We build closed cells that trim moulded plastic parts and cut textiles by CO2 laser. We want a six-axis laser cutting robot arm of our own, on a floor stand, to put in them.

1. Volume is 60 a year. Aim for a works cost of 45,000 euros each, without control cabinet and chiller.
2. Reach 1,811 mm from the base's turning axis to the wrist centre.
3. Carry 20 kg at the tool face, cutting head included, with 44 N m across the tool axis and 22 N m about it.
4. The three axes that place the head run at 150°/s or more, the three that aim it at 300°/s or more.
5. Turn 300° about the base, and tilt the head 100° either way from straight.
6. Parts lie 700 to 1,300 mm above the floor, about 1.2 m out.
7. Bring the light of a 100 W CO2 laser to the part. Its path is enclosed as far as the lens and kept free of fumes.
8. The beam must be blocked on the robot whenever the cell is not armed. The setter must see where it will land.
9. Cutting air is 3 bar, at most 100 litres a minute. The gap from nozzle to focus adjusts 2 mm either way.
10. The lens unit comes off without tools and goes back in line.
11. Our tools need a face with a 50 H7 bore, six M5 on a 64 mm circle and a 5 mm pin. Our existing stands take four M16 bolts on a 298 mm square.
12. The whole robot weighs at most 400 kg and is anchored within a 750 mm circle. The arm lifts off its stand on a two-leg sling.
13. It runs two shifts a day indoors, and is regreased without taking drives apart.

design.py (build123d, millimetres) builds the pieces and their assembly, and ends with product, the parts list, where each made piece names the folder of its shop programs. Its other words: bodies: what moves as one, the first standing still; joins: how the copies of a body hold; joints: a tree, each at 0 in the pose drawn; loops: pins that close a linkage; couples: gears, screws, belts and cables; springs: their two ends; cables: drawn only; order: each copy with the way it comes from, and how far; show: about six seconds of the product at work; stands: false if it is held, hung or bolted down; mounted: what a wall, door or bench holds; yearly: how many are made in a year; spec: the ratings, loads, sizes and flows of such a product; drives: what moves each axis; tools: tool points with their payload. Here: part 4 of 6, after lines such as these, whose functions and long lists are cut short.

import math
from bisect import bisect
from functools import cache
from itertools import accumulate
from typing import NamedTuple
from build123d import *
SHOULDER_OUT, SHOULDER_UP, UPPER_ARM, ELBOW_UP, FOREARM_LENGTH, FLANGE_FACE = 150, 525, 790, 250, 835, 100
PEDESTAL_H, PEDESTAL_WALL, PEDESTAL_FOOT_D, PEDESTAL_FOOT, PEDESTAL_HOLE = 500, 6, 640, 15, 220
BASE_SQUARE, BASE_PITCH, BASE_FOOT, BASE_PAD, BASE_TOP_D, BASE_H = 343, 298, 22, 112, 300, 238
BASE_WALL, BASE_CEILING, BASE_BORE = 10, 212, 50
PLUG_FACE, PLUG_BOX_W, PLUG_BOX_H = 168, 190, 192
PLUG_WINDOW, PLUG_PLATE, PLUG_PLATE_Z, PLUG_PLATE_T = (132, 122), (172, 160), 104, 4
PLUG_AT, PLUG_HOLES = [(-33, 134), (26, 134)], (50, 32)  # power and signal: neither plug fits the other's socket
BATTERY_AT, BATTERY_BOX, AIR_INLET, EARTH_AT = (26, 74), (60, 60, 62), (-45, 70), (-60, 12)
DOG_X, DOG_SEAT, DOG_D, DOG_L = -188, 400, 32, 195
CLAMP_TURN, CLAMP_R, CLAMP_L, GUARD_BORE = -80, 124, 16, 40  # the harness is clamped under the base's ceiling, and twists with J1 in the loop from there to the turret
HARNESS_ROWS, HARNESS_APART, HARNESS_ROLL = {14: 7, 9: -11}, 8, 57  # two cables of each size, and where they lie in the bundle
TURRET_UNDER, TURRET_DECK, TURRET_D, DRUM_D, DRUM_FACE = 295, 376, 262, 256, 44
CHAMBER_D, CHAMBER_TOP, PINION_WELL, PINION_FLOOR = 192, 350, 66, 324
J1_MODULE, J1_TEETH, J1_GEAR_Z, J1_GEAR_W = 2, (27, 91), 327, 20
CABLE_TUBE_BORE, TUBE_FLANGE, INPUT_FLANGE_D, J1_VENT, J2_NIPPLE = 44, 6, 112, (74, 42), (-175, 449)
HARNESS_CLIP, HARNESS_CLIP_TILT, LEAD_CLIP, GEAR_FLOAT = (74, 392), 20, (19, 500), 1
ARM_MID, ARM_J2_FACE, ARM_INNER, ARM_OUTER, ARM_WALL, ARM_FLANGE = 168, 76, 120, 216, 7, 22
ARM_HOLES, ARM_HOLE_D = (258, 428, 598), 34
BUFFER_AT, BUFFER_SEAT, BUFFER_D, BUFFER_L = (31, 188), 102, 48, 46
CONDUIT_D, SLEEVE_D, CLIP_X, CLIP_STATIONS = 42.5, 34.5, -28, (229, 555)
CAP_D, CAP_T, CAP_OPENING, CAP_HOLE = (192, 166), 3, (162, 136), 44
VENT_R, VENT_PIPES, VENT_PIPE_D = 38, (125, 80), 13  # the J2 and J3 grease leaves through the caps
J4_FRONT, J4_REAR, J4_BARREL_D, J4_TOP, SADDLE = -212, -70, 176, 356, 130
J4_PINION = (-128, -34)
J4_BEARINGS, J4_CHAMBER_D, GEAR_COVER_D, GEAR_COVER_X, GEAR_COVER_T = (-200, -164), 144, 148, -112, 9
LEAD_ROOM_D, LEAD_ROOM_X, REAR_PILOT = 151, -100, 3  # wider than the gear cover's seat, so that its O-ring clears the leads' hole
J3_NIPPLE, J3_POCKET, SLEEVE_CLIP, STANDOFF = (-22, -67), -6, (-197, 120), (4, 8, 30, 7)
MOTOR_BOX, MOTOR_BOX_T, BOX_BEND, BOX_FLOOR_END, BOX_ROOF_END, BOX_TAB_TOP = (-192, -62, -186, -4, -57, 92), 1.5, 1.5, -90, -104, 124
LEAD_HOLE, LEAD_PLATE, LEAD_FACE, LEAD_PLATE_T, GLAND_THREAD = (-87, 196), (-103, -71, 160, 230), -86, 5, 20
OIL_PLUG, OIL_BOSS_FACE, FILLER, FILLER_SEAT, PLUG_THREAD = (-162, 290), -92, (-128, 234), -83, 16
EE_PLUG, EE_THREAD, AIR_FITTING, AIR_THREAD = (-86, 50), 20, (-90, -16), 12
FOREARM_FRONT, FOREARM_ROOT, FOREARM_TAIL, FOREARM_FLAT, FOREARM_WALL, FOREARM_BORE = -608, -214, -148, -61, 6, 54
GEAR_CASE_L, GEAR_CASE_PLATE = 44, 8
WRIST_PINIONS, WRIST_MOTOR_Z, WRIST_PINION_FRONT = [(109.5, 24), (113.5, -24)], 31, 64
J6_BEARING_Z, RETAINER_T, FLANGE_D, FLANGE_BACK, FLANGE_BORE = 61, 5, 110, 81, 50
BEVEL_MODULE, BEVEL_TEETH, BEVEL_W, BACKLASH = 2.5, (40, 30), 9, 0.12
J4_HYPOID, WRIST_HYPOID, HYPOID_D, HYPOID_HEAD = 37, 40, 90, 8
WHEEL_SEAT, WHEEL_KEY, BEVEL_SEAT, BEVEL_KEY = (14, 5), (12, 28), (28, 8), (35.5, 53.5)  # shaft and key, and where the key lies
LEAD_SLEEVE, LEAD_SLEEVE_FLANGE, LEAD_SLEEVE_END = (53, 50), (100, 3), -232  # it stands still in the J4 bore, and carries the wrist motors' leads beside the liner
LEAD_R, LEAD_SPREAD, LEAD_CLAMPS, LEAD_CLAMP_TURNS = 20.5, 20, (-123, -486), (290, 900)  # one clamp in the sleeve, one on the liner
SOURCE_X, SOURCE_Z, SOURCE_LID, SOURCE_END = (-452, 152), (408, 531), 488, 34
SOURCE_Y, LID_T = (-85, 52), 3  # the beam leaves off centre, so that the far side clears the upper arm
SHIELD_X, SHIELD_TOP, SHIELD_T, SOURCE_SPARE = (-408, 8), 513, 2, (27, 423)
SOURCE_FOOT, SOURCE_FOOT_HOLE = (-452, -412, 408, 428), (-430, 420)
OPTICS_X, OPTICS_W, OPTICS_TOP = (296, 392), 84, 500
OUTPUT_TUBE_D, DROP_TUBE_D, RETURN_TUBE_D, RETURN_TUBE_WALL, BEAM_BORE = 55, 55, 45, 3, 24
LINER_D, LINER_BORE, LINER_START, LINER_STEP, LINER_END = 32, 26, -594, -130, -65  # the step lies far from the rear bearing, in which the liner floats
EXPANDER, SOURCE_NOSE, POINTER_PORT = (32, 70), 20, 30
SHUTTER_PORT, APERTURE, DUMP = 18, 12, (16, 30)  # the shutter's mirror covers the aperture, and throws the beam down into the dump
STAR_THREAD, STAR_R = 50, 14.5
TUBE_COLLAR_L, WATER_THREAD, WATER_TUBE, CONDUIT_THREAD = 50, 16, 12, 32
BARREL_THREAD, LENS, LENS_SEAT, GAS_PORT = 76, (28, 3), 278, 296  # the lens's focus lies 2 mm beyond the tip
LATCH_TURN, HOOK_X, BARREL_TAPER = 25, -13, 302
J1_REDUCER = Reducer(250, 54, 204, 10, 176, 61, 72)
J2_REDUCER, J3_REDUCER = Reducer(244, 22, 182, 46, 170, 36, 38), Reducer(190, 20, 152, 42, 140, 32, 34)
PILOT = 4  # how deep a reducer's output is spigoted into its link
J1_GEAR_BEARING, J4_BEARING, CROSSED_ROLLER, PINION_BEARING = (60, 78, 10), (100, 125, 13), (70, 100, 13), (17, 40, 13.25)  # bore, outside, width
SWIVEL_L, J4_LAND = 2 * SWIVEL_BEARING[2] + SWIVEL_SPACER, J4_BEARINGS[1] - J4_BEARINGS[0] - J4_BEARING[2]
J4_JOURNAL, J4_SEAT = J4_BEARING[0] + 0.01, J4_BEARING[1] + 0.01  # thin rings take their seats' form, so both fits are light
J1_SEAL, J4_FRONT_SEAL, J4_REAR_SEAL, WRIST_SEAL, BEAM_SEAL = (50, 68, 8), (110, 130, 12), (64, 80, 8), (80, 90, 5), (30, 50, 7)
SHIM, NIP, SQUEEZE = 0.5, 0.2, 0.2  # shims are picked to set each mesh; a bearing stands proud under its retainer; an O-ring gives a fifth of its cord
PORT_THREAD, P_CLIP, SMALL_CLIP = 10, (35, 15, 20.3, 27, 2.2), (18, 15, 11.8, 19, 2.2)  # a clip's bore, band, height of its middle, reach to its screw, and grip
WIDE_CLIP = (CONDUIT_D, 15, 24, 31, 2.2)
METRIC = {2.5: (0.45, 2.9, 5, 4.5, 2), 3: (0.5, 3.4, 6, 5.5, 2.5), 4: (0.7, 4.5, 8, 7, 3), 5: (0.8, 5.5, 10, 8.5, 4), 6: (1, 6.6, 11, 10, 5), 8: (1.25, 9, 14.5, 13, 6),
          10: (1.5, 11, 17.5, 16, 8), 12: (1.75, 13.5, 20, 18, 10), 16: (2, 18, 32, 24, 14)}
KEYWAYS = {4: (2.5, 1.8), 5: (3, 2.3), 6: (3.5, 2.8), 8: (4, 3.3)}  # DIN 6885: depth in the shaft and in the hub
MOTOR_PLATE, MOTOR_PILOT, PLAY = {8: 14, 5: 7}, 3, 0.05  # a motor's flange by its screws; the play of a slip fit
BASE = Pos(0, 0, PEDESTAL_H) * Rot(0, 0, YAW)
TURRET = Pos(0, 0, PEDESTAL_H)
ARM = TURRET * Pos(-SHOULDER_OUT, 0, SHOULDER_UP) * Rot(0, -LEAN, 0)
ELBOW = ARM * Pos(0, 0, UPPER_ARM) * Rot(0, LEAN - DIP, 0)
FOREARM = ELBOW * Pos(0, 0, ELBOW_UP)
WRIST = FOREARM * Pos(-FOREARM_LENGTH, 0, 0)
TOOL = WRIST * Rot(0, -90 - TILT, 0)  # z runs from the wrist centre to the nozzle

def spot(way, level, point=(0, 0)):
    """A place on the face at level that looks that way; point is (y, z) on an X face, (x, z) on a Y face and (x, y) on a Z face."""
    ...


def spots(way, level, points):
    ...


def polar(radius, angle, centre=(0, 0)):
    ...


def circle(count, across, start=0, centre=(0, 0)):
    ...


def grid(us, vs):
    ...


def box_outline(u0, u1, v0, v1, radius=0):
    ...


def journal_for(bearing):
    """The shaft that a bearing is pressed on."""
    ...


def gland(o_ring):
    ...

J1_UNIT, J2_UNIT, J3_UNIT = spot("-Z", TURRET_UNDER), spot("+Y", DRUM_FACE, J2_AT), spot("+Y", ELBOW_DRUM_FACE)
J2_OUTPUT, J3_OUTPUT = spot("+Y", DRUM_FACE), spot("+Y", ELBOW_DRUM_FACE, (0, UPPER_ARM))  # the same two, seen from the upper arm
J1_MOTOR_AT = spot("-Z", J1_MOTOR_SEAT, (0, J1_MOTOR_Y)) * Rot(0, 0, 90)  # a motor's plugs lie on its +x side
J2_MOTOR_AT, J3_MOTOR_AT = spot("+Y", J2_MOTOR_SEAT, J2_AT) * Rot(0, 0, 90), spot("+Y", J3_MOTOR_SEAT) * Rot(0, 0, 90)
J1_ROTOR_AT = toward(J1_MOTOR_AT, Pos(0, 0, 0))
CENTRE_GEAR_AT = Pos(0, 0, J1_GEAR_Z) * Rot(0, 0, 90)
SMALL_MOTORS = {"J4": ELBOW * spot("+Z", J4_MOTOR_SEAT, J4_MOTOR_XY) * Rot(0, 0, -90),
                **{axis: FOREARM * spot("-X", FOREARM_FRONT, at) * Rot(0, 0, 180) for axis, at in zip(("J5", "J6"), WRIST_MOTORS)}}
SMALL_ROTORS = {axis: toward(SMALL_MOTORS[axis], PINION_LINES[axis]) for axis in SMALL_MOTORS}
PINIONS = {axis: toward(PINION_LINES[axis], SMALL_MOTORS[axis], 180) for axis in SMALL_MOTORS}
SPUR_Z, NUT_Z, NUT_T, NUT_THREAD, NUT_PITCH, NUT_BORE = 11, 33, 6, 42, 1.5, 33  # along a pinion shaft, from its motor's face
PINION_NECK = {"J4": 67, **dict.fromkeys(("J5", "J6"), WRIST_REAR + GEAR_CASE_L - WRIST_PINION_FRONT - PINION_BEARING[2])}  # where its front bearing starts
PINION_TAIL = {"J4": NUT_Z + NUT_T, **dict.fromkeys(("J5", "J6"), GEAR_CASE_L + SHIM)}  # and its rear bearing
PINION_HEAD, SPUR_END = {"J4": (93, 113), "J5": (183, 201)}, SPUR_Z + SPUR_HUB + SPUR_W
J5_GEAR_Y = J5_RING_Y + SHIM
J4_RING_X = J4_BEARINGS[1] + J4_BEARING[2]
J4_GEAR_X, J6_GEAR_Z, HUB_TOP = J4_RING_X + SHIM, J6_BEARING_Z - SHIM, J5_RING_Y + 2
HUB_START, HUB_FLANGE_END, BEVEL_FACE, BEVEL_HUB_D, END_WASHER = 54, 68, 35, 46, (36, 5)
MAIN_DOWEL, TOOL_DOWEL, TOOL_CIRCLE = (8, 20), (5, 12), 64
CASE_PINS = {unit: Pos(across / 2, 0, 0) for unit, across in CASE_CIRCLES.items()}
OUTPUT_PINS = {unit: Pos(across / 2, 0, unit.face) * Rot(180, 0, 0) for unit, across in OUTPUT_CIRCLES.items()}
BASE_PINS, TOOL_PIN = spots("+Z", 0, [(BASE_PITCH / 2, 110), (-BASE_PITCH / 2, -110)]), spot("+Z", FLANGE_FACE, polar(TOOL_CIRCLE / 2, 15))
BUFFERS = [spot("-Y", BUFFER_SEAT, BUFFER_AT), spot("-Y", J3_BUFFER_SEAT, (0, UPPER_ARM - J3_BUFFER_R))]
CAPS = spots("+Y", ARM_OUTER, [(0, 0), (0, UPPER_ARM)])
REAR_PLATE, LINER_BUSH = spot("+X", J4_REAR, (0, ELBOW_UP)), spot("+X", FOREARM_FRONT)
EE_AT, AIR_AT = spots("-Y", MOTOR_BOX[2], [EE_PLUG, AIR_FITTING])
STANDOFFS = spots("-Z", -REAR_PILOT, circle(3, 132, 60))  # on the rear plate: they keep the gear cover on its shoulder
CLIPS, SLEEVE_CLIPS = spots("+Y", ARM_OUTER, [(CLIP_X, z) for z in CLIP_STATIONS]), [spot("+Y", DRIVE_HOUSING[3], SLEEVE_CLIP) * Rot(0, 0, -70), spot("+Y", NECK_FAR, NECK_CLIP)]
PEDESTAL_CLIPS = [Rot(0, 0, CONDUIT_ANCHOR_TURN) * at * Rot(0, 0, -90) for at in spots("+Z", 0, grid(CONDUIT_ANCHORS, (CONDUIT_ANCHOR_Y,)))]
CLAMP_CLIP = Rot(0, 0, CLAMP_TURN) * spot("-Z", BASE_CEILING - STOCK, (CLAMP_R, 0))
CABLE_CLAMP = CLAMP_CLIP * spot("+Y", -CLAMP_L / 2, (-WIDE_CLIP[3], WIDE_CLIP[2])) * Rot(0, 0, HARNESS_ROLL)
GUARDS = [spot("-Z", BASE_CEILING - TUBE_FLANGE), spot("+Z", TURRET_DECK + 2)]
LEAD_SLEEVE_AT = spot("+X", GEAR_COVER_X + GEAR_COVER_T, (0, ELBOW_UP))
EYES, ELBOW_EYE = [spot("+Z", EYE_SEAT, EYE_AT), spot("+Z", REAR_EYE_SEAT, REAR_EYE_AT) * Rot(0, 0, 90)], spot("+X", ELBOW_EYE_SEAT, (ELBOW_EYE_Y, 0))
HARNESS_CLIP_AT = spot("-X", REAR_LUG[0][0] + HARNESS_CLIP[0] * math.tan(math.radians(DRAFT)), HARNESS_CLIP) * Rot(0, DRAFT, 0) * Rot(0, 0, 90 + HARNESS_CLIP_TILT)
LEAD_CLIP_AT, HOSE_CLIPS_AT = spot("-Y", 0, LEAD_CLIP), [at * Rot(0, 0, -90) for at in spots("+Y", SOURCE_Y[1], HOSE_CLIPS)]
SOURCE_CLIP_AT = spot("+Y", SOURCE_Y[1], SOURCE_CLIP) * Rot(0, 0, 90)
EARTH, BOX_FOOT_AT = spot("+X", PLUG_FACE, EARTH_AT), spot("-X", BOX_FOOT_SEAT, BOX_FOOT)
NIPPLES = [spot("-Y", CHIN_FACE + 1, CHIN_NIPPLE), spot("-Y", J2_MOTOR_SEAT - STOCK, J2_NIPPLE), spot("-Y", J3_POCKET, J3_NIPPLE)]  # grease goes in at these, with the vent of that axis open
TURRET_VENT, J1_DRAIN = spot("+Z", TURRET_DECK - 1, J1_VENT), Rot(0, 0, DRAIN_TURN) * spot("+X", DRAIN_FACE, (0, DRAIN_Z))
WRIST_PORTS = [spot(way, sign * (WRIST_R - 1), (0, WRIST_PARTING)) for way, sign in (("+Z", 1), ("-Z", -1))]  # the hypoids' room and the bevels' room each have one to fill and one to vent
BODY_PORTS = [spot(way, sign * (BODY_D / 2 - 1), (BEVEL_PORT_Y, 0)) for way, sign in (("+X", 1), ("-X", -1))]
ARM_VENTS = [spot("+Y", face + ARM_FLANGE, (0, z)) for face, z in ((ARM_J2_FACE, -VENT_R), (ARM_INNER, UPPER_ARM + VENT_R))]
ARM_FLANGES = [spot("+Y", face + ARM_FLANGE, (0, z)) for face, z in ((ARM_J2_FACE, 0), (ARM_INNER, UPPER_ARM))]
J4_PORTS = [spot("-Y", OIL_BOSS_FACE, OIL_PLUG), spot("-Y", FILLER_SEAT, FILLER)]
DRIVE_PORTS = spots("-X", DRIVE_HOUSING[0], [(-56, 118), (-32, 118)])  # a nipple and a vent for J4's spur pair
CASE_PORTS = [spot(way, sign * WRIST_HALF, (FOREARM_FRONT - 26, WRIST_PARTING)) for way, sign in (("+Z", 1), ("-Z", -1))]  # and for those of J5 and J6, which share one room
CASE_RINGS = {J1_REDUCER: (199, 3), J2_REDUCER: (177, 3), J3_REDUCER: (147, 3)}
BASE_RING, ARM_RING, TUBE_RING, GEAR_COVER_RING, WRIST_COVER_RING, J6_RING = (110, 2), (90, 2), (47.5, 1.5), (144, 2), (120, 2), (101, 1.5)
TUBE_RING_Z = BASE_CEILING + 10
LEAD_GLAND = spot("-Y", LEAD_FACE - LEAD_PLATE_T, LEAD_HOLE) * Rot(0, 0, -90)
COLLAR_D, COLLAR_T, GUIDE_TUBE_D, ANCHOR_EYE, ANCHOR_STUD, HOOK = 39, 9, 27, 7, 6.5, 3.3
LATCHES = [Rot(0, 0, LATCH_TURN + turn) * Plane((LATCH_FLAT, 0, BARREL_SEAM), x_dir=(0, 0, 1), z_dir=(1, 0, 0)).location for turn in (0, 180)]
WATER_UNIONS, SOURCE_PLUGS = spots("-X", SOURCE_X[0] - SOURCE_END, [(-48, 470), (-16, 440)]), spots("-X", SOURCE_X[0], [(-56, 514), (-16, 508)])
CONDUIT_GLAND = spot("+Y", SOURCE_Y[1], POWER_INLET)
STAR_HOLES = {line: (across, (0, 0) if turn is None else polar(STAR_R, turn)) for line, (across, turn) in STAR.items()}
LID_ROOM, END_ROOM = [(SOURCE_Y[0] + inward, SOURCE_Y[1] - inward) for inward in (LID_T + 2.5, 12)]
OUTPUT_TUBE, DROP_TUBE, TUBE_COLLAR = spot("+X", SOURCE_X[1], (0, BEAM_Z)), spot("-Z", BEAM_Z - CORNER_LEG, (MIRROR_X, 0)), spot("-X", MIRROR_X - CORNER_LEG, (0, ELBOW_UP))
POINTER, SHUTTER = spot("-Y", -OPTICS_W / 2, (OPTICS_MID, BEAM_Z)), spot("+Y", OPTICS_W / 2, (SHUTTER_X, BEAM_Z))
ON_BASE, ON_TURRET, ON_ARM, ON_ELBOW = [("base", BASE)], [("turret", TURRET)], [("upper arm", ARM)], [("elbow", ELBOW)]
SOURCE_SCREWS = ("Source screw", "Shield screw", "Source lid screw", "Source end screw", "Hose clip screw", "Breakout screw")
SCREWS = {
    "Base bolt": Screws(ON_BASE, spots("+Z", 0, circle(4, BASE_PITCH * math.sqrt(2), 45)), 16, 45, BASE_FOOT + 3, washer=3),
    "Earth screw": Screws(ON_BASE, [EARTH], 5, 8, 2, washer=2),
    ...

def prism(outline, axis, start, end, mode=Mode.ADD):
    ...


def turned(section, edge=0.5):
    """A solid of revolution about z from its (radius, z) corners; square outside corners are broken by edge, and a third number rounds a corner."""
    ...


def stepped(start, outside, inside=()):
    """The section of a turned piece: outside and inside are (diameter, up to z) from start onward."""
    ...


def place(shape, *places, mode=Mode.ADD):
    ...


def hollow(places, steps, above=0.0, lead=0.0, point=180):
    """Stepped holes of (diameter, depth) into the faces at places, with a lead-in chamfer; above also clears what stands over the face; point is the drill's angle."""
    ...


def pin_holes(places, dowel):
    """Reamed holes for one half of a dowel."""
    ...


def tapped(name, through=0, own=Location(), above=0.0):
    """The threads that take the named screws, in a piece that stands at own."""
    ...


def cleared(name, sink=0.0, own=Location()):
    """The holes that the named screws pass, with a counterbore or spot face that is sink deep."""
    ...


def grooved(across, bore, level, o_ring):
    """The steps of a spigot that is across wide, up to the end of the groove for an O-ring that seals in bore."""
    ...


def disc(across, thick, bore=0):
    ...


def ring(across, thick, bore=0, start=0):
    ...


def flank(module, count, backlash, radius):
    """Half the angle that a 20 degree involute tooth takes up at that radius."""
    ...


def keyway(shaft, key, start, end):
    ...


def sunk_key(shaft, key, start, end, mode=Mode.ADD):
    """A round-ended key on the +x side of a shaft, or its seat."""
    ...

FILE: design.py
def motor_rotor_steps(m, gap=0.0):
    """The rotor's outline from its rear end: tail, brake disc, tail, magnets, shaft."""
    tail, long = 0.7 * m.shaft + 0.2 * gap, m.length
    return stepped(-0.86 * long - gap, [(tail, -0.71 * long - gap), (0.6 * m.flange + 2 * gap, -0.68 * long + gap), (tail, -0.52 * long - gap),
                                        (0.48 * m.flange + 2 * gap, -0.14 * long + gap), (m.shaft + 0.2 * gap, m.reach)])


def motor_plug(m, level, base):
    """A keyed socket on the motor's +x side."""
    place(turned(stepped(base - 3, [(0.2 * m.flange, base + 0.07 * m.flange), (0.16 * m.flange, base + 0.16 * m.flange)])), spot("+X", 0, (0, level)))


@cache
def make_motor_stator(m):
    half, plate = m.flange / 2, MOTOR_PLATE[m.screw]
    with BuildPart() as stator:
        prism(box_outline(-half, half, -half, half, 0.12 * m.flange), "Z", -plate, 0)
        with BuildSketch(Plane.XY.offset(-plate)):
            RegularPolygon(0.94 * half, 8, major_radius=False, rotation=22.5)
        extrude(amount=plate - 0.58 * m.length)
        add(turned(stepped(0, [(m.pilot - 0.03, MOTOR_PILOT)])))
        motor_plug(m, -0.47 * m.length, 0.94 * half)
        hollow(spots("+Z", 0, circle(4, m.circle, 45)), [(METRIC[m.screw][1], plate)])
        add(turned(motor_rotor_steps(m, 0.3), 0), mode=Mode.SUBTRACT)
    return stator.part


@cache
def make_motor_brake(m):
    with BuildPart() as brake:
        add(turned(stepped(-0.8 * m.length, [(0.9 * m.flange, -0.58 * m.length)]), 1))
        add(turned(motor_rotor_steps(m, 0.3), 0), mode=Mode.SUBTRACT)
    return brake.part


@cache
def make_motor_encoder(m):
    r = 0.3 * m.flange + 5
    with BuildPart() as encoder:
        add(turned([(0, -m.length), (r - 3, -m.length, 0.12 * m.flange), (r, -0.8 * m.length, 0), (0, -0.8 * m.length)], 0))
        motor_plug(m, -0.88 * m.length, r - 1)
        add(turned(motor_rotor_steps(m, 0.3), 0), mode=Mode.SUBTRACT)
    return encoder.part


@cache
def make_motor_rotor(m):
    with BuildPart() as rotor:
        add(turned(motor_rotor_steps(m)))
        sunk_key(m.shaft, m.key, 0.42 * m.reach, m.reach - 2)
    return rotor.part


def raced(radius, start, end, middle):
    """The outline of a bore or drum from start to end, with the race of the unit's own bearing."""
    return [(radius, start), (radius, middle - 4), (radius + 3, middle - 1), (radius + 3, middle + 1), (radius, middle + 4), (radius, end)]


def make_reducer_case(unit, screws, own):
    middle = (unit.thick - unit.back) / 2
    with BuildPart() as case:
        steps = [*grooved(unit.spigot - PLAY, unit.spigot, 5 - unit.back, CASE_RINGS[unit]), (unit.spigot - PLAY, 0), (unit.case, unit.thick)]
        add(turned(stepped(-unit.back, steps)[:8] + raced(unit.carrier / 2 + PLAY, -unit.back, unit.thick, middle)[::-1], 1))
        cleared(screws, sink=unit.thick - SCREWS[screws].grip, own=own)
        pin_holes([CASE_PINS[unit] * Rot(180, 0, 0)], MAIN_DOWEL)
    return case.part


def make_reducer_carrier(unit, screws, own):
    middle = (unit.thick - unit.back) / 2
    with BuildPart() as carrier:
        add(turned(raced((unit.carrier - PLAY) / 2, 1 - unit.back, unit.face, middle) + raced(unit.bore / 2, 1 - unit.back, unit.face, middle)[::-1]))
        tapped(screws, own=own)
        pin_holes([OUTPUT_PINS[unit] * Rot(180, 0, 0)], MAIN_DOWEL)
    return carrier.part


def make_j1_input():
    unit, top = J1_REDUCER, TURRET_UNDER - J1_GEAR_Z - 2
    flange = [(28, top), (INPUT_FLANGE_D / 2 - 0.02, top), (INPUT_FLANGE_D / 2 - 0.02, top + 12)]
    with BuildPart() as sleeve:
        add(turned(flange + raced(unit.bore / 2 - PLAY, top + 12, unit.face - 3, (unit.thick - unit.back) / 2) + [(28, unit.face - 3)]))
        tapped("Centre gear screw", through=12, own=CENTRE_GEAR_AT.inverse() * J1_UNIT)
    return sleeve.part


def make_reducer_input(unit, m, away):
    """The input gear, which takes the motor's keyed shaft; the reducer stands away from the motor's face."""
    start, end = 8, away + unit.face - 4
    with BuildPart() as gear:
        add(turned(raced(unit.bore / 2 - PLAY, start, end, away + (unit.thick - unit.back) / 2) + [(0, end), (0, m.reach + 1), (m.shaft / 2, m.reach + 1), (m.shaft / 2, start)]))
        keyway(m.shaft, m.key, start, m.reach)
    return gear.part


def make_j4_ring():
    web, top, end = FOREARM_TAIL - J4_RING_X, J4_PINION[0] - HYPOID_HEAD - 1 - J4_GEAR_X, GEAR_COVER_X + GEAR_COVER_T - J4_GEAR_X
    face = web + SCREWS["J4 ring screw"].grip - SHIM
    with BuildPart() as gear:
        add(turned([(J4_JOURNAL / 2 + 0.015, 0), (54, 0), (54, 1), (70, 1), (70, top - 2), (67, top), (56, top), (53, face), (J4_REAR_SEAL[0] / 2, face), (J4_REAR_SEAL[0] / 2, end),
                    (FOREARM_BORE / 2, end), (FOREARM_BORE / 2, web), (J4_JOURNAL / 2 + 0.015, web)]))
        cleared("J4 ring screw", own=spot("+X", J4_GEAR_X))
    return gear.part


@cache
def make_wrist_ring():
    top, r = WRIST_PINIONS[0][0] - HYPOID_HEAD - 0.5 - J5_GEAR_Y, HYPOID_D / 2
    with BuildPart() as gear:
        add(turned([(CROSSED_ROLLER[0] / 2 + 0.01, 0), (39.5, 0), (39.5, 0.5), (r, 0.5), (r, top - 1.5), (r - 2, top), (35, top), (33.5, 7), (24, 7), (24, 2), (CROSSED_ROLLER[0] / 2 + 0.01, 2)], 0.3))
        cleared("J5 ring screw", own=Pos(0, 0, J5_GEAR_Y))
    return gear.part


@cache
def make_hypoid_pinion(axis):
    neck, (head, end), journal, wide = PINION_NECK[axis], PINION_HEAD[axis], journal_for(PINION_BEARING), PINION_BEARING[2]
    steps = [(WHEEL_SEAT[0], SPUR_END), (journal - 0.5, PINION_TAIL[axis]), (journal, PINION_TAIL[axis] + wide), (23, neck), (journal, neck + wide), (14, head)]
    with BuildPart() as pinion:
        add(turned(stepped(SPUR_Z, steps)[:12] + [(HYPOID_HEAD, head + 1), (HYPOID_HEAD - 1, end), (0, end), (0, SPUR_Z)], 0.3))
        sunk_key(*WHEEL_SEAT, *WHEEL_KEY, Mode.SUBTRACT)
    return pinion.part


def bevel_point(count, mate, height, share=1.0):
    """(radius, z) of a point that stands height over the pitch cone, at that share of the cone's length from the apex."""
    cone = math.atan2(count, mate)
    return share * (BEVEL_MODULE * count / 2 + height * math.cos(cone)), share * (BEVEL_MODULE * mate / 2 - height * math.sin(cone))


def bevel_gear(count, mate, back):
    """A straight bevel gear with its apex at the origin; back is its section from the heel's root round to the toe's root."""
    length = BEVEL_MODULE * math.hypot(count, mate) / 2
    toe, virtual = 1 - BEVEL_W / length, count / math.cos(math.atan2(count, mate))
    pitch = BEVEL_MODULE * virtual / 2

    def gap(share):
        side = []
        for height in (h * BEVEL_MODULE for h in (-1.25, -0.8, -0.4, 0, 0.35, 0.7, 1.1)):
            turned_by = math.radians(180 / virtual - flank(BEVEL_MODULE, virtual, 2 * BACKLASH, pitch + height))
            r, z = bevel_point(count, mate, (pitch + height) * math.cos(turned_by) - pitch, share)
            side.append((r, share * (pitch + height) * math.sin(turned_by), z))
        return Wire.make_polygon(side + [(x, -y, z) for x, y, z in side[::-1]])

    with BuildPart() as gear:
        rim = [(-1.4, toe), (1, toe), (1, 1), (-1.4, 1)]
        add(turned([bevel_point(count, mate, h * BEVEL_MODULE, share) for h, share in rim] + back, 0))
        place(Solid.make_loft([gap(toe - 0.03), gap(1.03)], ruled=True), *(Rot(0, 0, 360 * k / count) for k in range(count)), mode=Mode.SUBTRACT)
    return gear.part


def make_shaft_bevel():
    r, hub = BEVEL_SEAT[0] / 2, BEVEL_HUB_D / 2
    with BuildPart() as gear:
        add(bevel_gear(*BEVEL_TEETH, [(44, 46), (hub, 46), (hub, HUB_START - SHIM), (r, HUB_START - SHIM), (r, BEVEL_FACE), (hub, BEVEL_FACE), (hub, 40), (36, 40)]))
        deep, half = r + KEYWAYS[BEVEL_SEAT[1]][1], BEVEL_SEAT[1] / 2
        prism(box_outline(-deep, deep, -half, half), "Z", BEVEL_FACE, HUB_START, Mode.SUBTRACT)
    return gear.part


def make_flange_bevel():
    r, seat_r = FLANGE_BORE / 2, CROSSED_ROLLER[0] / 2 + 0.01
    with BuildPart() as gear:
        add(bevel_gear(*BEVEL_TEETH[::-1], [(35, 55), (39, 57), (39, J6_GEAR_Z), (seat_r, J6_GEAR_Z), (seat_r, J6_GEAR_Z - 2), (r, J6_GEAR_Z - 2), (r, 46)]))
        tapped("Flange screw")
    return gear.part


@cache
def make_key(fit, span):
    with BuildPart() as key:
        sunk_key(*fit, *span)
    return key.part


@cache
def make_bevel_key():
    shaft, wide = BEVEL_SEAT
    floor = shaft / 2 - KEYWAYS[wide][0]
    with BuildPart() as key:
        prism(box_outline(-wide / 2, wide / 2, *BEVEL_KEY), "X", floor, floor + wide - 1)
    return key.part


def hexagon(across, start, end):
    with BuildPart(mode=Mode.PRIVATE) as nut:
        with BuildSketch(Plane.XY.offset(start)):
            RegularPolygon(across / 2, 6, major_radius=False)
        extrude(amount=end - start)
    add(nut.part)


@cache
def make_panel_nut(thread):
    with BuildPart() as nut:
        hexagon(thread + 4, 0, 4)
        Cylinder(thread / 2, 10, mode=Mode.SUBTRACT)
    return nut.part


@cache
def make_fitting(thread, stud, body, high, leg=0, bore=0):
    """A plug, gland or hose fitting: a threaded stud under z = 0, a collar, and a body that may turn toward +x."""
    with BuildPart() as fitting:
        add(turned(stepped(-stud, [(thread, 0), (0.9 * body, high)])))
        hexagon(body, 0, min(0.3 * body, high - 1))
        if leg:
            with Locations((0, 0, high)):
                Sphere(0.48 * body)
            place(turned(stepped(0, [(0.86 * body, 0.55 * leg), (body, 0.7 * leg), (0.9 * body, 0.76 * leg), (body, leg)]), 0.6), spot("+X", 0, (0, high)))
        if bore:
            hollow([spot("-Z", -stud)], [(bore, stud + high + bore / 2)])
            hollow([spot("+X", leg, (0, high))] * bool(leg) or [spot("+Z", high)], [(bore + 0.4, leg or 4)])
    return fitting.part


@cache
def make_screw_plug():
    with BuildPart() as plug:
        add(turned(stepped(-12, [(PLUG_THREAD, 0), (PLUG_THREAD + 5, 3)])))
        with BuildSketch(Plane.XY.offset(3)):
            RegularPolygon(4, 6, major_radius=False)
        extrude(amount=-7.5, mode=Mode.SUBTRACT)
    return plug.part


@cache
def make_taper_plug():
    with BuildPart() as plug:
        add(turned(stepped(-8, [(PORT_THREAD, 0)]), 0.6))
        with BuildSketch():
            RegularPolygon(2.5, 6, major_radius=False)
        extrude(amount=-4, mode=Mode.SUBTRACT)
    return plug.part


@cache
def make_o_ring(bore, cord):
    with BuildPart() as o_ring:
        Torus((bore + cord) / 2, cord / 2)
    return o_ring.part


@cache
def make_standoff():
    size, stud, long, across = STANDOFF
    with BuildPart() as standoff:
        hexagon(across, 0, long)
        add(turned(stepped(-stud, [(size, 0)]), 0.4))
        hollow([spot("+Z", long)], [(size, stud)])
    return standoff.part

@cache
def make_p_clip(size):
    """Band and rubber lining, shut; the screw stands at the origin."""
    bore, band, high, reach, grip = size
    with BuildPart() as clip:
        place(disc(2 * high + 1.6, band + 2.4), spot("+Y", -band / 2 - 1.2, (-reach, high)))
        prism([(-reach, -band / 2, 0), (band / 2, -band / 2, 6), (band / 2, band / 2, 6), (-reach, band / 2, 0)], "Z", 0, grip)
        hollow([spot("+Y", band, (-reach, high))], [(bore, 2 * band)])
        hollow([spot("+Z", grip)], [(6.4, grip)])
        split(bisect_by=Plane.XY)
    return clip.part


def make_earth_lock_washer():
    with BuildPart() as washer:
        with BuildSketch():
            Circle(5)
            Circle(5.3 / 2, mode=Mode.SUBTRACT)
            with PolarLocations(5, 12):
                Rectangle(2.4, 0.8, mode=Mode.SUBTRACT)
        extrude(amount=1)
    return washer.part


def make_earth_terminal():
    with BuildPart() as terminal:
        add(disc(9.5, 1, 5.3))
        prism(box_outline(3.5, 9, -2.4, 2.4), "Z", 0, 1)
        place(turned(stepped(8.3, [(6.7, 21.8)], [(0, 12), (4.2, 21.8)]), 0), spot("+X", 0, (0, 2.8)))
    return terminal.part


@cache
def make_grease_nipple():
    with BuildPart() as nipple:
        add(turned([(0, -5.5), (5, -5.5), (5, 0), (3, 0), (3, 5), (2.2, 6), (3.25, 8, 1), (2, 10.5), (0, 10.5)], 0))
        hexagon(11, 0, 3.5)
    return nipple.part


def make_lifting_sleeve():
    with BuildPart() as sleeve:
        add(ring(17, SCREWS["Lifting bolt"].grip, 13))
    return sleeve.part


@cache
def make_eye_bolt():
    with BuildPart() as bolt:
        add(turned([(0, -17), (4.1, -17), (5, -16.1), (5, 0), (12.5, 0), (12.5, 3.6), (2.8, 8), (0, 8)], 0))
        with Locations(Location((0, 0, 22.5), (90, 0, 0))):
            Torus(17.5, 4.9)
    return bolt.part


def make_cable_clamp():
    with BuildPart() as clamp:
        add(ring(WIDE_CLIP[0] + 0.1, CLAMP_L))
        for across, y in HARNESS_ROWS.items():
            hollow(spots("+Z", CLAMP_L, grid((-HARNESS_APART, HARNESS_APART), (y,))), [(across, CLAMP_L)])
    return clamp.part


@cache
def make_tube_guard():
    r, lip = GUARD_BORE / 2, BASE_BORE / 2 - 0.5
    with BuildPart() as guard:
        add(turned([(r, -8), (CABLE_TUBE_BORE / 2 + 0.03, -8), (CABLE_TUBE_BORE / 2 + 0.03, 0), (lip, 0), (lip, 4, 1), (r, 4, 3.4)]))
    return guard.part


@cache
def make_lead_clamp():
    with BuildPart() as clamp:
        add(ring(LEAD_SLEEVE[1] + 0.1, CLAMP_L, LINER_D - 0.1))
        hollow(spots("+Z", CLAMP_L, [polar(LEAD_R, side * LEAD_SPREAD) for side in (1, -1)]), [(7, CLAMP_L)])
    return clamp.part


def make_conduit_holder():
    """Grips the conduit's end; each of its lines leaves through a hole of its own in the rubber star."""
    with BuildPart() as holder:
        add(make_fitting(*CONDUIT_HOLDER))
        for across, point in STAR_HOLES.values():
            hollow([spot("+Z", CONDUIT_HOLDER[3], point)], [(across, CONDUIT_HOLDER[1] + CONDUIT_HOLDER[3])])
        hollow([spot("+Z", CONDUIT_HOLDER[3])], [(CONDUIT_D + 0.5, 30)])
    return holder.part


def make_vent_pipe(length):
    with BuildPart() as pipe:
        add(turned(stepped(-8, [(PORT_THREAD, 0)])))
        hexagon(11, 0, length)
        hollow([spot("+Z", length)], [(PORT_THREAD, 9), (6, length + 8)])
    return pipe.part


@cache
def make_hole_plug():
    with BuildPart() as plug:
        add(turned(stepped(-6, [(ARM_HOLE_D, -5), (ARM_HOLE_D + 0.8, -4), (ARM_HOLE_D, -3), (ARM_HOLE_D + 0.8, -2), (ARM_HOLE_D, 0)], [(ARM_HOLE_D - 4, -2), (0, 0)])))
    return plug.part


@cache
def make_grommet():
    with BuildPart() as grommet:
        add(turned(stepped(-3, [(CAP_HOLE + 3, 0), (CAP_HOLE, CAP_T), (CAP_HOLE + 10, CAP_T + 4)]), 1))
        hollow(spots("+Z", CAP_T + 4, [(-8, 0), (8, 0)]), [(14, CAP_T + 7)])
    return grommet.part


@cache
def make_buffer():
    with BuildPart() as buffer:
        add(turned(stepped(0, [(BUFFER_D, BUFFER_L)], [(13, SCREWS["Buffer screw"].grip), (24, BUFFER_L)]), 2))
    return buffer.part


def make_battery_box():
    (wide, high, deep), (y, z), face = BATTERY_BOX, BATTERY_AT, PLUG_FACE + PLUG_PLATE_T
    with BuildPart() as box:
        prism(box_outline(y - wide / 2, y + wide / 2, z - high / 2, z + high / 2, 4), "X", face - deep, face + 10)
        prism(box_outline(y - wide / 2 - 13, y + wide / 2 + 13, z - high / 2 - 3, z + high / 2 + 3, 6), "X", face, face + SCREWS["Battery box screw"].grip)
        cleared("Battery box screw")
    return box.part


def make_source_body():
    (front, rear), (low, top) = SOURCE_X, SOURCE_Z
    with BuildPart() as body:
        prism(box_outline(*SOURCE_Y, low, SOURCE_LID, 3), "X", front, rear)
        for y, z in grid(SOURCE_Y, (low + 26, low + 52)):
            prism(box_outline(y - 2, y + 2, z, z + 6), "X", front, rear, Mode.SUBTRACT)
        prism(box_outline(*SOURCE_FOOT), "Y", SOURCE_Y[0] - 2, SOURCE_Y[0] + 3)
        prism(box_outline(*LID_ROOM, SOURCE_LID, top - LID_T), "X", front + 8, rear - LID_T)  # the RF driver
        prism(box_outline(*END_ROOM, low + 8, SOURCE_LID - 8), "X", front - SOURCE_END + 14, front)
        place(turned(stepped(0, [(EXPANDER[0], SOURCE_NOSE)], [(12, SOURCE_NOSE)])), OUTPUT_TUBE)
        hollow([CONDUIT_GLAND], [(CONDUIT_THREAD, 12)])
        hollow([spot("-Y", SOURCE_Y[0], SOURCE_SPARE), spot("-Y", SOURCE_Y[0] - 2, SOURCE_FOOT_HOLE)], [(4.2, 8)], point=140)
        for name in SOURCE_SCREWS:
            tapped(name)
    return body.part


def make_source_lid():
    with BuildPart() as lid:
        prism(box_outline(LID_ROOM[0] - LID_T, LID_ROOM[1] + LID_T, SOURCE_LID, SOURCE_Z[1], 1), "X", *SOURCE_X)
        prism(box_outline(*LID_ROOM, SOURCE_LID, SOURCE_Z[1] - LID_T), "X", SOURCE_X[0] + 8, SOURCE_X[1] - LID_T, Mode.SUBTRACT)
        hollow(SOURCE_PLUGS, [(12, 8)])
        cleared("Source lid screw")
    return lid.part


def make_source_end():
    front = SOURCE_X[0] - SOURCE_END
    with BuildPart() as end:
        prism(box_outline(*SOURCE_Y, SOURCE_Z[0], SOURCE_LID, 3), "X", front, front + SOURCE_END)
        prism(box_outline(*END_ROOM, SOURCE_Z[0] + 8, SOURCE_LID - 8), "X", front + 14, front + SOURCE_END, Mode.SUBTRACT)
        hollow(WATER_UNIONS, [(WATER_THREAD, 12), (8, 14)])
        cleared("Source end screw", sink=4)
    return end.part


def make_expander():
    with BuildPart() as expander:
        add(turned(stepped(0, [EXPANDER], [(14, 20), (0, 24), (22, EXPANDER[1])])))
    return expander.part


def make_pointer_mount():
    """The flange of the red pointer, with the barrel that holds its combiner in the beam."""
    deep = OPTICS_W / 2
    with BuildPart() as mount:
        prism(box_outline(-35, 35, -35, 35, 6), "Z", 0, SCREWS["Pointer screw"].grip)
        add(turned(stepped(-deep - 16, [(POINTER_PORT - 0.1, 0), (60, 14)], [(0, -deep - 13), (8, 14)]), 1))
        hollow([spot("+X", 20, (0, -deep))], [(20, 40)])
        cleared("Pointer screw", own=POINTER)
    return mount.part


def make_pointer_can():
    with BuildPart() as can:
        add(turned(stepped(14, [(44, 26), (12, 30)]), 1))
    return can.part


def make_shutter():
    """Drawn open; its spring shuts it."""
    tip = APERTURE / 2 + 2 - OPTICS_W / 2
    with BuildPart() as shutter:
        add(turned(stepped(tip, [(SHUTTER_PORT - 0.2, 0), (34, 36), (8, 40)]), 1))
        prism([(-12, -12, 0), (12, 12, 0), (-12, 12, 0)], "Z", tip, tip + APERTURE + 6, Mode.SUBTRACT)  # the mirror
        prism(box_outline(-14, 14, -31, 31, 6), "Z", 0, SCREWS["Shutter screw"].grip)
        cleared("Shutter screw", own=SHUTTER)
    return shutter.part


def make_beam_dump():
    across, long = DUMP
    with BuildPart() as dump:
        add(turned([(0, -12), (APERTURE / 2, -long), ((across - PLAY) / 2, -long), ((across - PLAY) / 2, 0), (0, 0)]))
    return dump.part


def make_lens():
    with BuildPart() as lens:
        add(turned([(0, -0.5), (BEAM_BORE / 2 - 0.5, 0), (LENS[0] / 2, 0), (LENS[0] / 2, LENS[1]), (0, LENS[1])], 0))
    return lens.part


@cache
def make_anchor():
    with BuildPart() as anchor:
        add(turned(stepped(-ANCHOR_STUD, [(4, ANCHOR_EYE + 2.5)]), 0.3))
        hexagon(6, 0, 1.5)
        hollow([spot("+X", 3, (0, ANCHOR_EYE))], [(1.8, 6)])
    return anchor.part


@cache
def make_latch():
    """A toggle latch, shut: base, lever and wire bail."""
    with BuildPart() as latch:
        prism(box_outline(16, 52, -9, 9, 2), "Z", 0, 1.5)
        for y in (-9, 7.5):
            prism([(16, 0, 0), (50, 0, 0), (60, 9, 1), (60, 11, 0), (18, 11, 3), (16, 6, 0)], "Y", y, y + 1.5)
        prism(box_outline(50, 60, -9, 9), "Z", 9.5, 11)
        with BuildSketch(Plane.XY.offset(4)):
            with Locations(((HOOK_X - 2.5 + 36) / 2, 0)):
                RectangleRounded(36 - HOOK_X + 2.5, 22, 3)
                RectangleRounded(36 - HOOK_X - 2.5, 17, 1, mode=Mode.SUBTRACT)
        extrude(amount=2.5)
        cleared("Latch screw", own=LATCHES[0])
    return latch.part


@cache
def make_keeper():
    with BuildPart() as keeper:
        prism([(-31, 0, 0), (HOOK_X + 4, 0, 0), (HOOK_X + 4, 6, 2), (HOOK_X + 2, 8.5, 0), (HOOK_X, 8.5, 0), (HOOK_X, 1.5, 0), (-31, 1.5, 0)], "Y", -6, 6)
        cleared("Keeper screw", own=LATCHES[0])
    return keeper.part


# ================================================================ the parts list: what each piece is, and on which body each copy stands
PIECES, STANDS, O_RINGS = {}, {}, {}
IRON, CAST, ALLOY, SHEET_ALLOY, MILD, SHEET, STEEL, GEAR_STEEL = ("cast iron", "aluminium A356", "aluminium 6061-T6", "aluminium 5052-H32", "mild steel S235", "steel DC01",
                                                                "steel C45", "case-hardening steel 16MnCr5")
YELLOW, GREY, BLACK, BLACK_ALLOY, SILVER, BLACK_STEEL, BRIGHT = "#e3cc0a paint", "#56585a paint", "#1c1c1e paint", "black anodised", "aluminium", "blackened steel", "ground steel"
YELLOW_SHEET, SHIM_STEEL = "#e3cc0a plastic", "stainless steel 304"


def on(body, frame, *places):
    return [(body, frame * at) for at in places or [Location()]]


def thread(male, size, pitch, start, end, at=Location()):
    ends = [list((at * Pos(0, 0, z)).position) for z in (start, end)]
    return {"male": male, "d": size, "pitch": pitch, "from": ends[0], "to": ends[1]}


def threads_for(name, own=Location(), deep=0):
    s = SCREWS[name]
    return [thread(False, s.size, METRIC[s.size][0], 0, -(deep or math.ceil(s.length - s.grip + METRIC[s.size][0])), own.inverse() * p) for p in s.places]


def made(name, material, finish, stands, *threads):
    PIECES[name], STANDS[name] = {"folder": name.lower().replace(" ", "_"), "material": material, "finish": finish} | ({"threads": list(threads)} if threads else {}), stands


def bought(name, what, material, finish, grams, stands, *threads):
    PIECES[name], STANDS[name] = {"bought": what, "material": material, "finish": finish, "grams": grams} | ({"threads": list(threads)} if threads else {}), stands


def standard(name, what, stands, finish=BLACK_STEEL):
    PIECES[name], STANDS[name] = {"bought": what, "finish": finish}, stands


def bearing(name, what, grams, places):
    """places: (body of the inner ring, body of the outer ring, where)."""
    for k, (part, share) in enumerate((("inner ring", 0.4), ("outer ring", 0.6))):
        bought(f"{name} {part}", what, "bearing steel", BRIGHT, round(grams * share), [(entry[k], entry[2]) for entry in places])


def seal(name, size, stands):
    bought(name, "rotary shaft seal {} x {} x {}, type A, nbr".format(*size), "rubber NBR", "black rubber", round(size[2] * (size[1] ** 2 - size[0] ** 2) / 900), stands)


def o_ring(name, size, stands, lift=0.0):
    """lift: where its middle lies over the place that is given, as a share of its gland's depth."""
    O_RINGS[name] = size
    standard(name, "ORING {}x{}".format(*size), [(body, at * Pos(0, 0, lift * gland(size))) for body, at in stands], "black rubber")


def motor(name, what, grams, places):
    """places: (body that carries it, where, body of the rotor, where)."""
    what += " with spring brake 24 V, thermal protector and absolute encoder"
    for part, share, material, finish in (("stator", 0.6, "steel", BLACK), ("brake", 0.15, "steel", BLACK), ("encoder", 0.05, "PBT", "#b3161c plastic")):
        bought(f"{name} {part}", what, material, finish, round(grams * share), [entry[:2] for entry in places])
    bought(f"{name} rotor", what, "steel", BRIGHT, round(grams * 0.2), [entry[2:] for entry in places])


def reducer(axis, unit, ratio, rating, grams, case, carrier, sleeve, carrier_threads, sleeve_threads=()):
    what = f"cycloidal reducer {ratio}:1 with main bearings and seal, {rating}, for {axis}"
    bought(f"{axis} reducer case", what, "steel", BLACK, round(grams * 0.38), case)
    bought(f"{axis} reducer carrier", what, "steel", BLACK_STEEL, round(grams * 0.59), carrier, *carrier_threads)
    bought(f"{axis} reducer input", what, "steel", BRIGHT, round(grams * (0.085 if sleeve_threads else 0.04)), sleeve, *sleeve_threads)
    o_ring(f"{axis} case seal", CASE_RINGS[unit], [(body, at * Pos(0, 0, 5 - unit.back)) for body, at in case])


def dowel(name, size, stands):
    standard(name, "ISO2338 {}x{}".format(*size), [(body, at * Pos(0, 0, -size[1] / 2)) for body, at in stands], BRIGHT)


def fitting(name, what, material, finish, grams, size, pitch, stands):
    bought(name, what, material, finish, grams, stands, thread(True, size[0], pitch, -size[1], 0))


def panel_nut(name, size, pitch, stands):
    bought(name, f"panel nut M{size} x {pitch}", "brass", "nickel", size // 3, stands, thread(False, size, pitch, 0, 4))


FLIP = Rot(180, 0, 0)
J1_RATIO, J2_RATIO, J3_RATIO = 35.75, 135, 135
POWER_PLUG, BASE_PLUG = (PLUG_HOLES[0], 10, 57, 70), (PLUG_HOLES[1], 10, 38, 46)
EE_ELBOW, AIR_UNION, LEAD_ELBOW = (EE_THREAD, 8, 34, 26, 52), (AIR_THREAD, 8, 17, 14, 0, 6), (GLAND_THREAD, 5, 24, 16, 56)
GAS_FITTING, WATER_UNION, SOURCE_PLUG = (5, 4, 9, 12, 18, 2.5), (WATER_THREAD, 10, 22, 66, 0, WATER_TUBE - 0.4), (12, 8, 16, 34)
WATER_ELBOW, CONDUIT_ELBOW, CONDUIT_HOLDER = (WATER_TUBE, 4, 19, 68, 42, 8), (CONDUIT_THREAD, 10, 44, 24, 52), (STAR_THREAD, 14, 57, 45)
SMALL_HOMES = {"J4": "elbow", "J5": "forearm", "J6": "forearm"}

made("Pedestal foot", MILD, BLACK, on("base", BASE, Pos(0, 0, -PEDESTAL_H)))
made("Pedestal shell", MILD, BLACK, on("base", BASE, Pos(0, 0, PEDESTAL_FOOT - PEDESTAL_H)))
made("Pedestal top", MILD, BLACK, ON_BASE)
made("Base", IRON, GREY, ON_BASE)
made("Plug plate", MILD, GREY, ON_BASE)
made("Stop block", STEEL, BLACK_STEEL, ON_BASE)
made("Cable tube", STEEL, BLACK_STEEL, ON_BASE)
o_ring("Cable tube seal", TUBE_RING, on("base", BASE, Pos(0, 0, TUBE_RING_Z)))
o_ring("Base seal", BASE_RING, on("base", BASE, Pos(0, 0, BASE_H - PILOT)), -0.5)
standard("Base washer", "ISO7089 M16", on("base", BASE, *(at * Pos(0, 0, BASE_FOOT) for at in SCREWS["Base bolt"].places)))
bought("Earth lock washer", "toothed lock washer DIN 6798 A for M5", "spring steel", "zinc steel", 0.3, on("base", BASE, EARTH))  # its teeth bite through the paint
bought("Earth terminal", "insulated earth lug for an M5 screw, 6 mm2", "copper", "tin", 1.6, on("base", BASE, EARTH * Pos(0, 0, 1)))
bought("Cable clamp", "split cable clamp for a 42 mm clip, four cables", "rubber CR", "black rubber", 20, on("base", BASE, CABLE_CLAMP))
bought("Tube guard", f"push-in end bush with a rounded mouth, for a {CABLE_TUBE_BORE} mm bore", "PA6", "black plastic", 5, on("base", BASE, *GUARDS))
fitting("Power connector", "circular connector M50, keyed, with its plug, 500 V, 7 pins 41 A and 28 pins 22 A", "zinc", "nickel", 620, POWER_PLUG, 1.5, on("base", BASE, spot("+X", PLUG_FACE + PLUG_PLATE_T, PLUG_AT[0])))
panel_nut("Power connector nut", PLUG_HOLES[0], 1.5, on("base", BASE, spot("-X", PLUG_FACE, PLUG_AT[0])))
fitting("Base connector", "circular signal connector M32, 55 pins, keyed, with its plug, 60 V 5 A", "zinc", "nickel", 240, BASE_PLUG, 1.5, on("base", BASE, spot("+X", PLUG_FACE + PLUG_PLATE_T, PLUG_AT[1])))
panel_nut("Base connector nut", PLUG_HOLES[1], 1.5, on("base", BASE, spot("-X", PLUG_FACE, PLUG_AT[1])))
bought("Battery box", "panel battery box with lid, four alkaline C cells and 0.5 A fuse, 6 V", "ABS", "black plastic", 380, ON_BASE)

made("Turret", IRON, YELLOW, ON_TURRET)
made("Stop dog", "alloy steel 42CrMo4", BLACK_STEEL, on("turret", TURRET, spot("-Z", DOG_SEAT, (DOG_X, 0))))
made("Centre gear", GEAR_STEEL, BRIGHT, on("J1 centre gear", TURRET, CENTRE_GEAR_AT))
made("J1 pinion", GEAR_STEEL, BRIGHT, on("J1 rotor", TURRET, J1_ROTOR_AT))
made("Shoulder cover", "ABS", YELLOW_SHEET, ON_TURRET)
made("Cover back", "ABS", YELLOW_SHEET, ON_TURRET)
bought("Cover pad", "self-adhesive foam washer 4.3 x 12 x 3, EPDM", "EPDM foam", "black rubber", 0.1,
       on("turret", TURRET, *SCREWS["Shoulder cover screw"].places) + on("elbow", ELBOW, *SCREWS["Elbow cover screw"].places))
reducer("J1", J1_REDUCER, J1_RATIO, "1176 N m rated, 2940 N m start and stop, 3920 N m tilt", 19500, on("turret", TURRET, J1_UNIT), on("base", BASE, J1_UNIT), on("J1 centre gear", TURRET, J1_UNIT),
        threads_for("J1 carrier screw", J1_UNIT), threads_for("Centre gear screw", CENTRE_GEAR_AT.inverse() * J1_UNIT, 12))
reducer("J2", J2_REDUCER, J2_RATIO, "1400 N m rated, 3500 N m start and stop", 17400, on("turret", TURRET, J2_UNIT), on("upper arm", ARM, J2_OUTPUT), on("J2 rotor", TURRET, J2_MOTOR_AT),
        threads_for("J2 output screw", J2_OUTPUT))
reducer("J3", J3_REDUCER, J3_RATIO, "600 N m rated, 1500 N m start and stop", 9300, on("elbow", ELBOW, J3_UNIT), on("upper arm", ARM, J3_OUTPUT), on("J3 rotor", ELBOW, J3_MOTOR_AT),
        threads_for("J3 output screw", J3_OUTPUT))
dowel("Main dowel", MAIN_DOWEL, on("base", BASE, *BASE_PINS, J1_UNIT * OUTPUT_PINS[J1_REDUCER]) + on("turret", TURRET, J1_UNIT * CASE_PINS[J1_REDUCER], J2_UNIT * CASE_PINS[J2_REDUCER])
      + on("upper arm", ARM, J2_OUTPUT * OUTPUT_PINS[J2_REDUCER], J3_OUTPUT * OUTPUT_PINS[J3_REDUCER]) + on("elbow", ELBOW, J3_UNIT * CASE_PINS[J3_REDUCER]))
motor("Main motor", "AC servo motor 2.5 kW 12 N m 4000 rpm, flange 130,", 12000,
      [("turret", TURRET * J1_MOTOR_AT, "J1 rotor", TURRET * J1_ROTOR_AT), ("turret", TURRET * J2_MOTOR_AT, "J2 rotor", TURRET * J2_MOTOR_AT)])
motor("J3 motor", "AC servo motor 1 kW 4.8 N m 4100 rpm, flange 100,", 6200, [("elbow", ELBOW * J3_MOTOR_AT, "J3 rotor", ELBOW * J3_MOTOR_AT)])
motor("J4 motor", "AC servo motor 0.5 kW 1.6 N m 5000 rpm, flange 60,", 2000, [("elbow", SMALL_MOTORS["J4"], "J4 rotor", SMALL_ROTORS["J4"])])
motor("J5 motor", "AC servo motor 0.5 kW 1.6 N m 5000 rpm, flange 60,", 2000, [("forearm", SMALL_MOTORS["J5"], "J5 rotor", SMALL_ROTORS["J5"])])
motor("Wrist motor", "AC servo motor 0.35 kW 1.1 N m 5000 rpm, flange 60,", 1700, [("forearm", SMALL_MOTORS["J6"], "J6 rotor", SMALL_ROTORS["J6"])])
bearing("Centre gear bearing", "thin section bearing 60 x 78 x 10, radial, 11.4 kN", 105, [("J1 centre gear", "turret", TURRET * Pos(0, 0, CHAMBER_TOP + 2))])
seal("J1 seal", J1_SEAL, on("turret", TURRET, spot("-Z", CHAMBER_TOP + 2 + J1_GEAR_BEARING[2] + GEAR_FLOAT + J1_SEAL[2])))
# The arm is lifted without its pedestal on a sling of two legs: one to the front eye, and one to the rear eye, which is moved to the elbow's thread for it. J2 then leans 45 degrees forward,
# the forearm hangs plumb and the nozzle is folded up, so that the mass hangs well under both eyes. The two bolts in the chin only take the transport bracket
bought("Eye bolt", "high-strength eye bolt M10, grade 8, 1000 kg straight and 400 kg slanted", "forged alloy steel", "zinc steel", 93, on("turret", TURRET, *EYES), thread(True, 10, 1.5, -17, 0))
bought("Lifting sleeve", "spacer sleeve 13 x 17 x 26", "steel", BLACK_STEEL, 19, on("turret", TURRET, *SCREWS["Lifting bolt"].places))
bought("Grease nipple", "ball-head greaser M10 x 1", "steel", "zinc steel", 7, on("turret", TURRET, *NIPPLES[:2]) + on("elbow", ELBOW, NIPPLES[2], DRIVE_PORTS[0]) + on("forearm", FOREARM, CASE_PORTS[0]),
       thread(True, PORT_THREAD, 1, -5.5, 0))
bought("Vent plug", "taper screw plug DIN906 M10x1, steel, hexagon socket 5", "steel", BLACK_STEEL, 4,
       on("turret", TURRET, TURRET_VENT * Pos(0, 0, -1)) + on("upper arm", ARM, *(at * Pos(0, 0, length) for at, length in zip(ARM_VENTS, VENT_PIPES)))
       + on("forearm", WRIST, *WRIST_PORTS) + on("wrist", TOOL, *BODY_PORTS) + on("elbow", ELBOW, DRIVE_PORTS[1]) + on("forearm", FOREARM, CASE_PORTS[1]), thread(True, PORT_THREAD, 1, -8, 0))
bought("Lead clip", "rubber-lined steel pipe clip for 18 mm, M6", "steel", "black rubber", 12, on("turret", TURRET, LEAD_CLIP_AT) + on("elbow", ELBOW, SOURCE_CLIP_AT))

made("Upper arm", CAST, YELLOW, ON_ARM)
made("Lower cap", SHEET_ALLOY, YELLOW, on("upper arm", ARM, CAPS[0]))
made("Upper cap", SHEET_ALLOY, YELLOW, on("upper arm", ARM, CAPS[1]))
for axis, flange, vent, long in zip(("J2", "J3"), ARM_FLANGES, ARM_VENTS, VENT_PIPES):
    made(f"{axis} pressure ring", STEEL, BLACK_STEEL, on("upper arm", ARM, flange))
    bought(f"{axis} vent pipe", f"grease line extension M10 x 1, {long} long", "steel", "zinc steel", round(0.6 * long), on("upper arm", ARM, vent),
           thread(True, PORT_THREAD, 1, -8, 0), thread(False, PORT_THREAD, 1, long - 9, long))
bought("Grommet", "split clamping grommet for a 44 mm hole, 3 mm panel, two 14 mm cables", "rubber CR", "black rubber", 18, on("upper arm", ARM, *CAPS))
bought("Hole plug", "core hole plug 34 mm", "rubber CR", "black rubber", 4, on("upper arm", ARM, *spots("-Y", ARM_INNER + 4.5, [(0, z) for z in ARM_HOLES])))
o_ring("Arm seal", ARM_RING, on("upper arm", ARM, J2_OUTPUT * Pos(0, 0, J2_REDUCER.face), J3_OUTPUT * Pos(0, 0, J3_REDUCER.face)), 0.5)
bought("Conduit clip", "rubber-lined steel pipe clip for 35 mm, one long leg, M6", "steel", "black rubber", 24,
       on("elbow", ELBOW, *SLEEVE_CLIPS, *HOSE_CLIPS_AT) + on("turret", TURRET, HARNESS_CLIP_AT))
bought("Wide clip", "rubber-lined steel pipe clip for 42 mm, one long leg, M6", "steel", "black rubber", 29, on("upper arm", ARM, *CLIPS) + on("base", BASE, *PEDESTAL_CLIPS, CLAMP_CLIP))
for axis, buffer_at in zip(("J2", "J3"), BUFFERS):
    bought(f"{axis} buffer", "polyurethane stop buffer 48 x 46 with steel core", "polyurethane", "#3a3a3c plastic", 260, on("upper arm", ARM, buffer_at))

made("Elbow housing", CAST, YELLOW, ON_ELBOW)
made("J4 sleeve", STEEL, BRIGHT, on("elbow", FOREARM, spot("+X", J4_BEARINGS[0])))
made("Elbow cover", "ABS", YELLOW_SHEET, ON_ELBOW)
made("Drive housing", ALLOY, YELLOW, ON_ELBOW)
made("Motor box", SHEET, YELLOW, ON_ELBOW)
made("Pinion carrier", STEEL, BRIGHT, on("elbow", PINIONS["J4"]), thread(False, NUT_THREAD, NUT_PITCH, NUT_Z - 1, NUT_Z + NUT_T + 1))
made("Bearing nut", STEEL, BLACK_STEEL, on("elbow", PINIONS["J4"], Pos(0, 0, NUT_Z)), thread(True, NUT_THREAD, NUT_PITCH, 0, NUT_T))
made("Spur pinion", GEAR_STEEL, BRIGHT, [(f"{axis} rotor", at) for axis, at in SMALL_ROTORS.items()])
made("Spur wheel", GEAR_STEEL, BRIGHT, [(f"{axis} pinion", at) for axis, at in PINIONS.items()])
bought("Wheel key", "parallel key 5 x 5 x 16, round ends", "steel C45", BRIGHT, 3, STANDS["Spur wheel"])
made("Gear cover", ALLOY, SILVER, on("elbow", ELBOW, spot("+X", GEAR_COVER_X, (0, ELBOW_UP))))
o_ring("Gear cover seal", GEAR_COVER_RING, on("elbow", FOREARM, spot("+X", GEAR_COVER_X + GEAR_COVER_T / 2)))
made("Lead sleeve", ALLOY, SILVER, on("elbow", ELBOW, LEAD_SLEEVE_AT))
bought("Standoff", "brass hexagon pillar, 30 long, with an M4 stud", "brass", "brass", 11, on("elbow", ELBOW * REAR_PLATE, *STANDOFFS),
       thread(True, STANDOFF[0], 0.7, -STANDOFF[1], 0))
made("Rear plate", ALLOY, BLACK_ALLOY, on("elbow", ELBOW, REAR_PLATE))
made("Lead plate", SHEET_ALLOY, BLACK, ON_ELBOW)
bearing("Pinion bearing", "taper roller bearing 30203, 17 x 40 x 13.25, 19 kN", 75,
        [(f"{axis} pinion", SMALL_HOMES[axis], at * Pos(0, 0, z)) for axis, at in PINIONS.items() for z in (PINION_NECK[axis], PINION_TAIL[axis])])
bought("Pinion shim", "shim ring 28 x 40 x 0.5, steel, DIN 988", "steel", BRIGHT, 2.5,  # the front ones set the mesh, the wrist's rear ones the preload
       [(SMALL_HOMES[axis], at * Pos(0, 0, PINION_NECK[axis] + PINION_BEARING[2])) for axis, at in PINIONS.items()] + [("forearm", PINIONS[axis] * Pos(0, 0, GEAR_CASE_L)) for axis in ("J5", "J6")])
bearing("J4 bearing", "angular contact ball bearing 71820, 100 x 125 x 13, paired back to back, 22 kN", 310, [("forearm", "elbow", FOREARM * spot("+X", x)) for x in J4_BEARINGS])
bearing("Liner bearing", "thin section bearing 30 x 42 x 7, radial, 2.9 kN", 26, [("forearm", "elbow", ELBOW * REAR_PLATE * Pos(0, 0, -REAR_PILOT))])
seal("J4 front seal", J4_FRONT_SEAL, on("elbow", FOREARM, spot("+X", J4_FRONT)))
seal("J4 rear seal", J4_REAR_SEAL, on("elbow", FOREARM, spot("-X", GEAR_COVER_X + J4_REAR_SEAL[2])))
J4_SET = f"hypoid reducer set {J4_HYPOID}:1, {2 * J4_HYPOID} and 2 teeth, offset {-J4_PINION[1]}, case-hardened and lapped, hollow, 140 mm"
WRIST_SET = f"hypoid reducer set {WRIST_HYPOID}:1, {2 * WRIST_HYPOID} and 2 teeth, offset {WRIST_PINIONS[0][1]}, case-hardened and lapped, {HYPOID_D} mm"

bought("J4 ring gear", J4_SET, "steel", BRIGHT, 1330, on("forearm", FOREARM, spot("+X", J4_GEAR_X)))
made("J4 spacer", STEEL, BRIGHT, on("forearm", FOREARM, spot("+X", J4_BEARINGS[1] - J4_LAND)))
made("Mesh shim", SHIM_STEEL, "stainless steel", on("forearm", FOREARM, spot("+X", J4_RING_X)))
made("Preload shim", SHIM_STEEL, "stainless steel", on("forearm", FOREARM, spot("+X", FOREARM_TAIL)))
bought("J4 hypoid pinion", J4_SET, "steel", BRIGHT, 185, on("J4 pinion", PINIONS["J4"]))
PLUGGED = on("elbow", ELBOW, *J4_PORTS) + on("base", BASE, J1_DRAIN)
bought("Screw plug", "screw plug DIN908 M16x1.5, steel, hexagon socket 8", "steel", "zinc steel", 22, [(body, at * Pos(0, 0, 1.5)) for body, at in PLUGGED], thread(True, PLUG_THREAD, 1.5, -12, -1.5))
bought("Plug washer", "flat sealing ring DIN 7603 16 x 20 x 1.5, copper, for M16", "copper", "copper", 1.5, PLUGGED)
bought("Box spacer", "steel spacer sleeve 5.3 x 10 x 5", "steel", "zinc steel", 2, on("elbow", ELBOW, BOX_FOOT_AT))
fitting("Lead elbow", "hybrid servo connector M20, keyed, with angled plug, 7 pins 250 V 12 A and 12 signal pins", "PA6", "black plastic", 45, LEAD_ELBOW, 1.5, on("elbow", ELBOW, LEAD_GLAND))
fitting("Tool connector", "circular connector M20, 24 pins, keyed, with angled plug, 24 V 2 A", "PA6", "black plastic", 90, EE_ELBOW, 1.5, on("elbow", ELBOW, EE_AT * Rot(0, 0, 180)))
panel_nut("Tool connector nut", EE_THREAD, 1.5, on("elbow", ELBOW, EE_AT * FLIP * Pos(0, 0, MOTOR_BOX_T)))
fitting("Air union", "push-in bulkhead union M12 x 1, 6 mm tube, 10 bar", "brass", "#2a35a8 plastic", 18, AIR_UNION, 1, on("elbow", ELBOW, AIR_AT) + on("base", BASE, spot("+X", PLUG_FACE + PLUG_PLATE_T, AIR_INLET)))
panel_nut("Air union nut", AIR_THREAD, 1, on("elbow", ELBOW, AIR_AT * FLIP * Pos(0, 0, MOTOR_BOX_T)) + on("base", BASE, spot("-X", PLUG_FACE, AIR_INLET)))
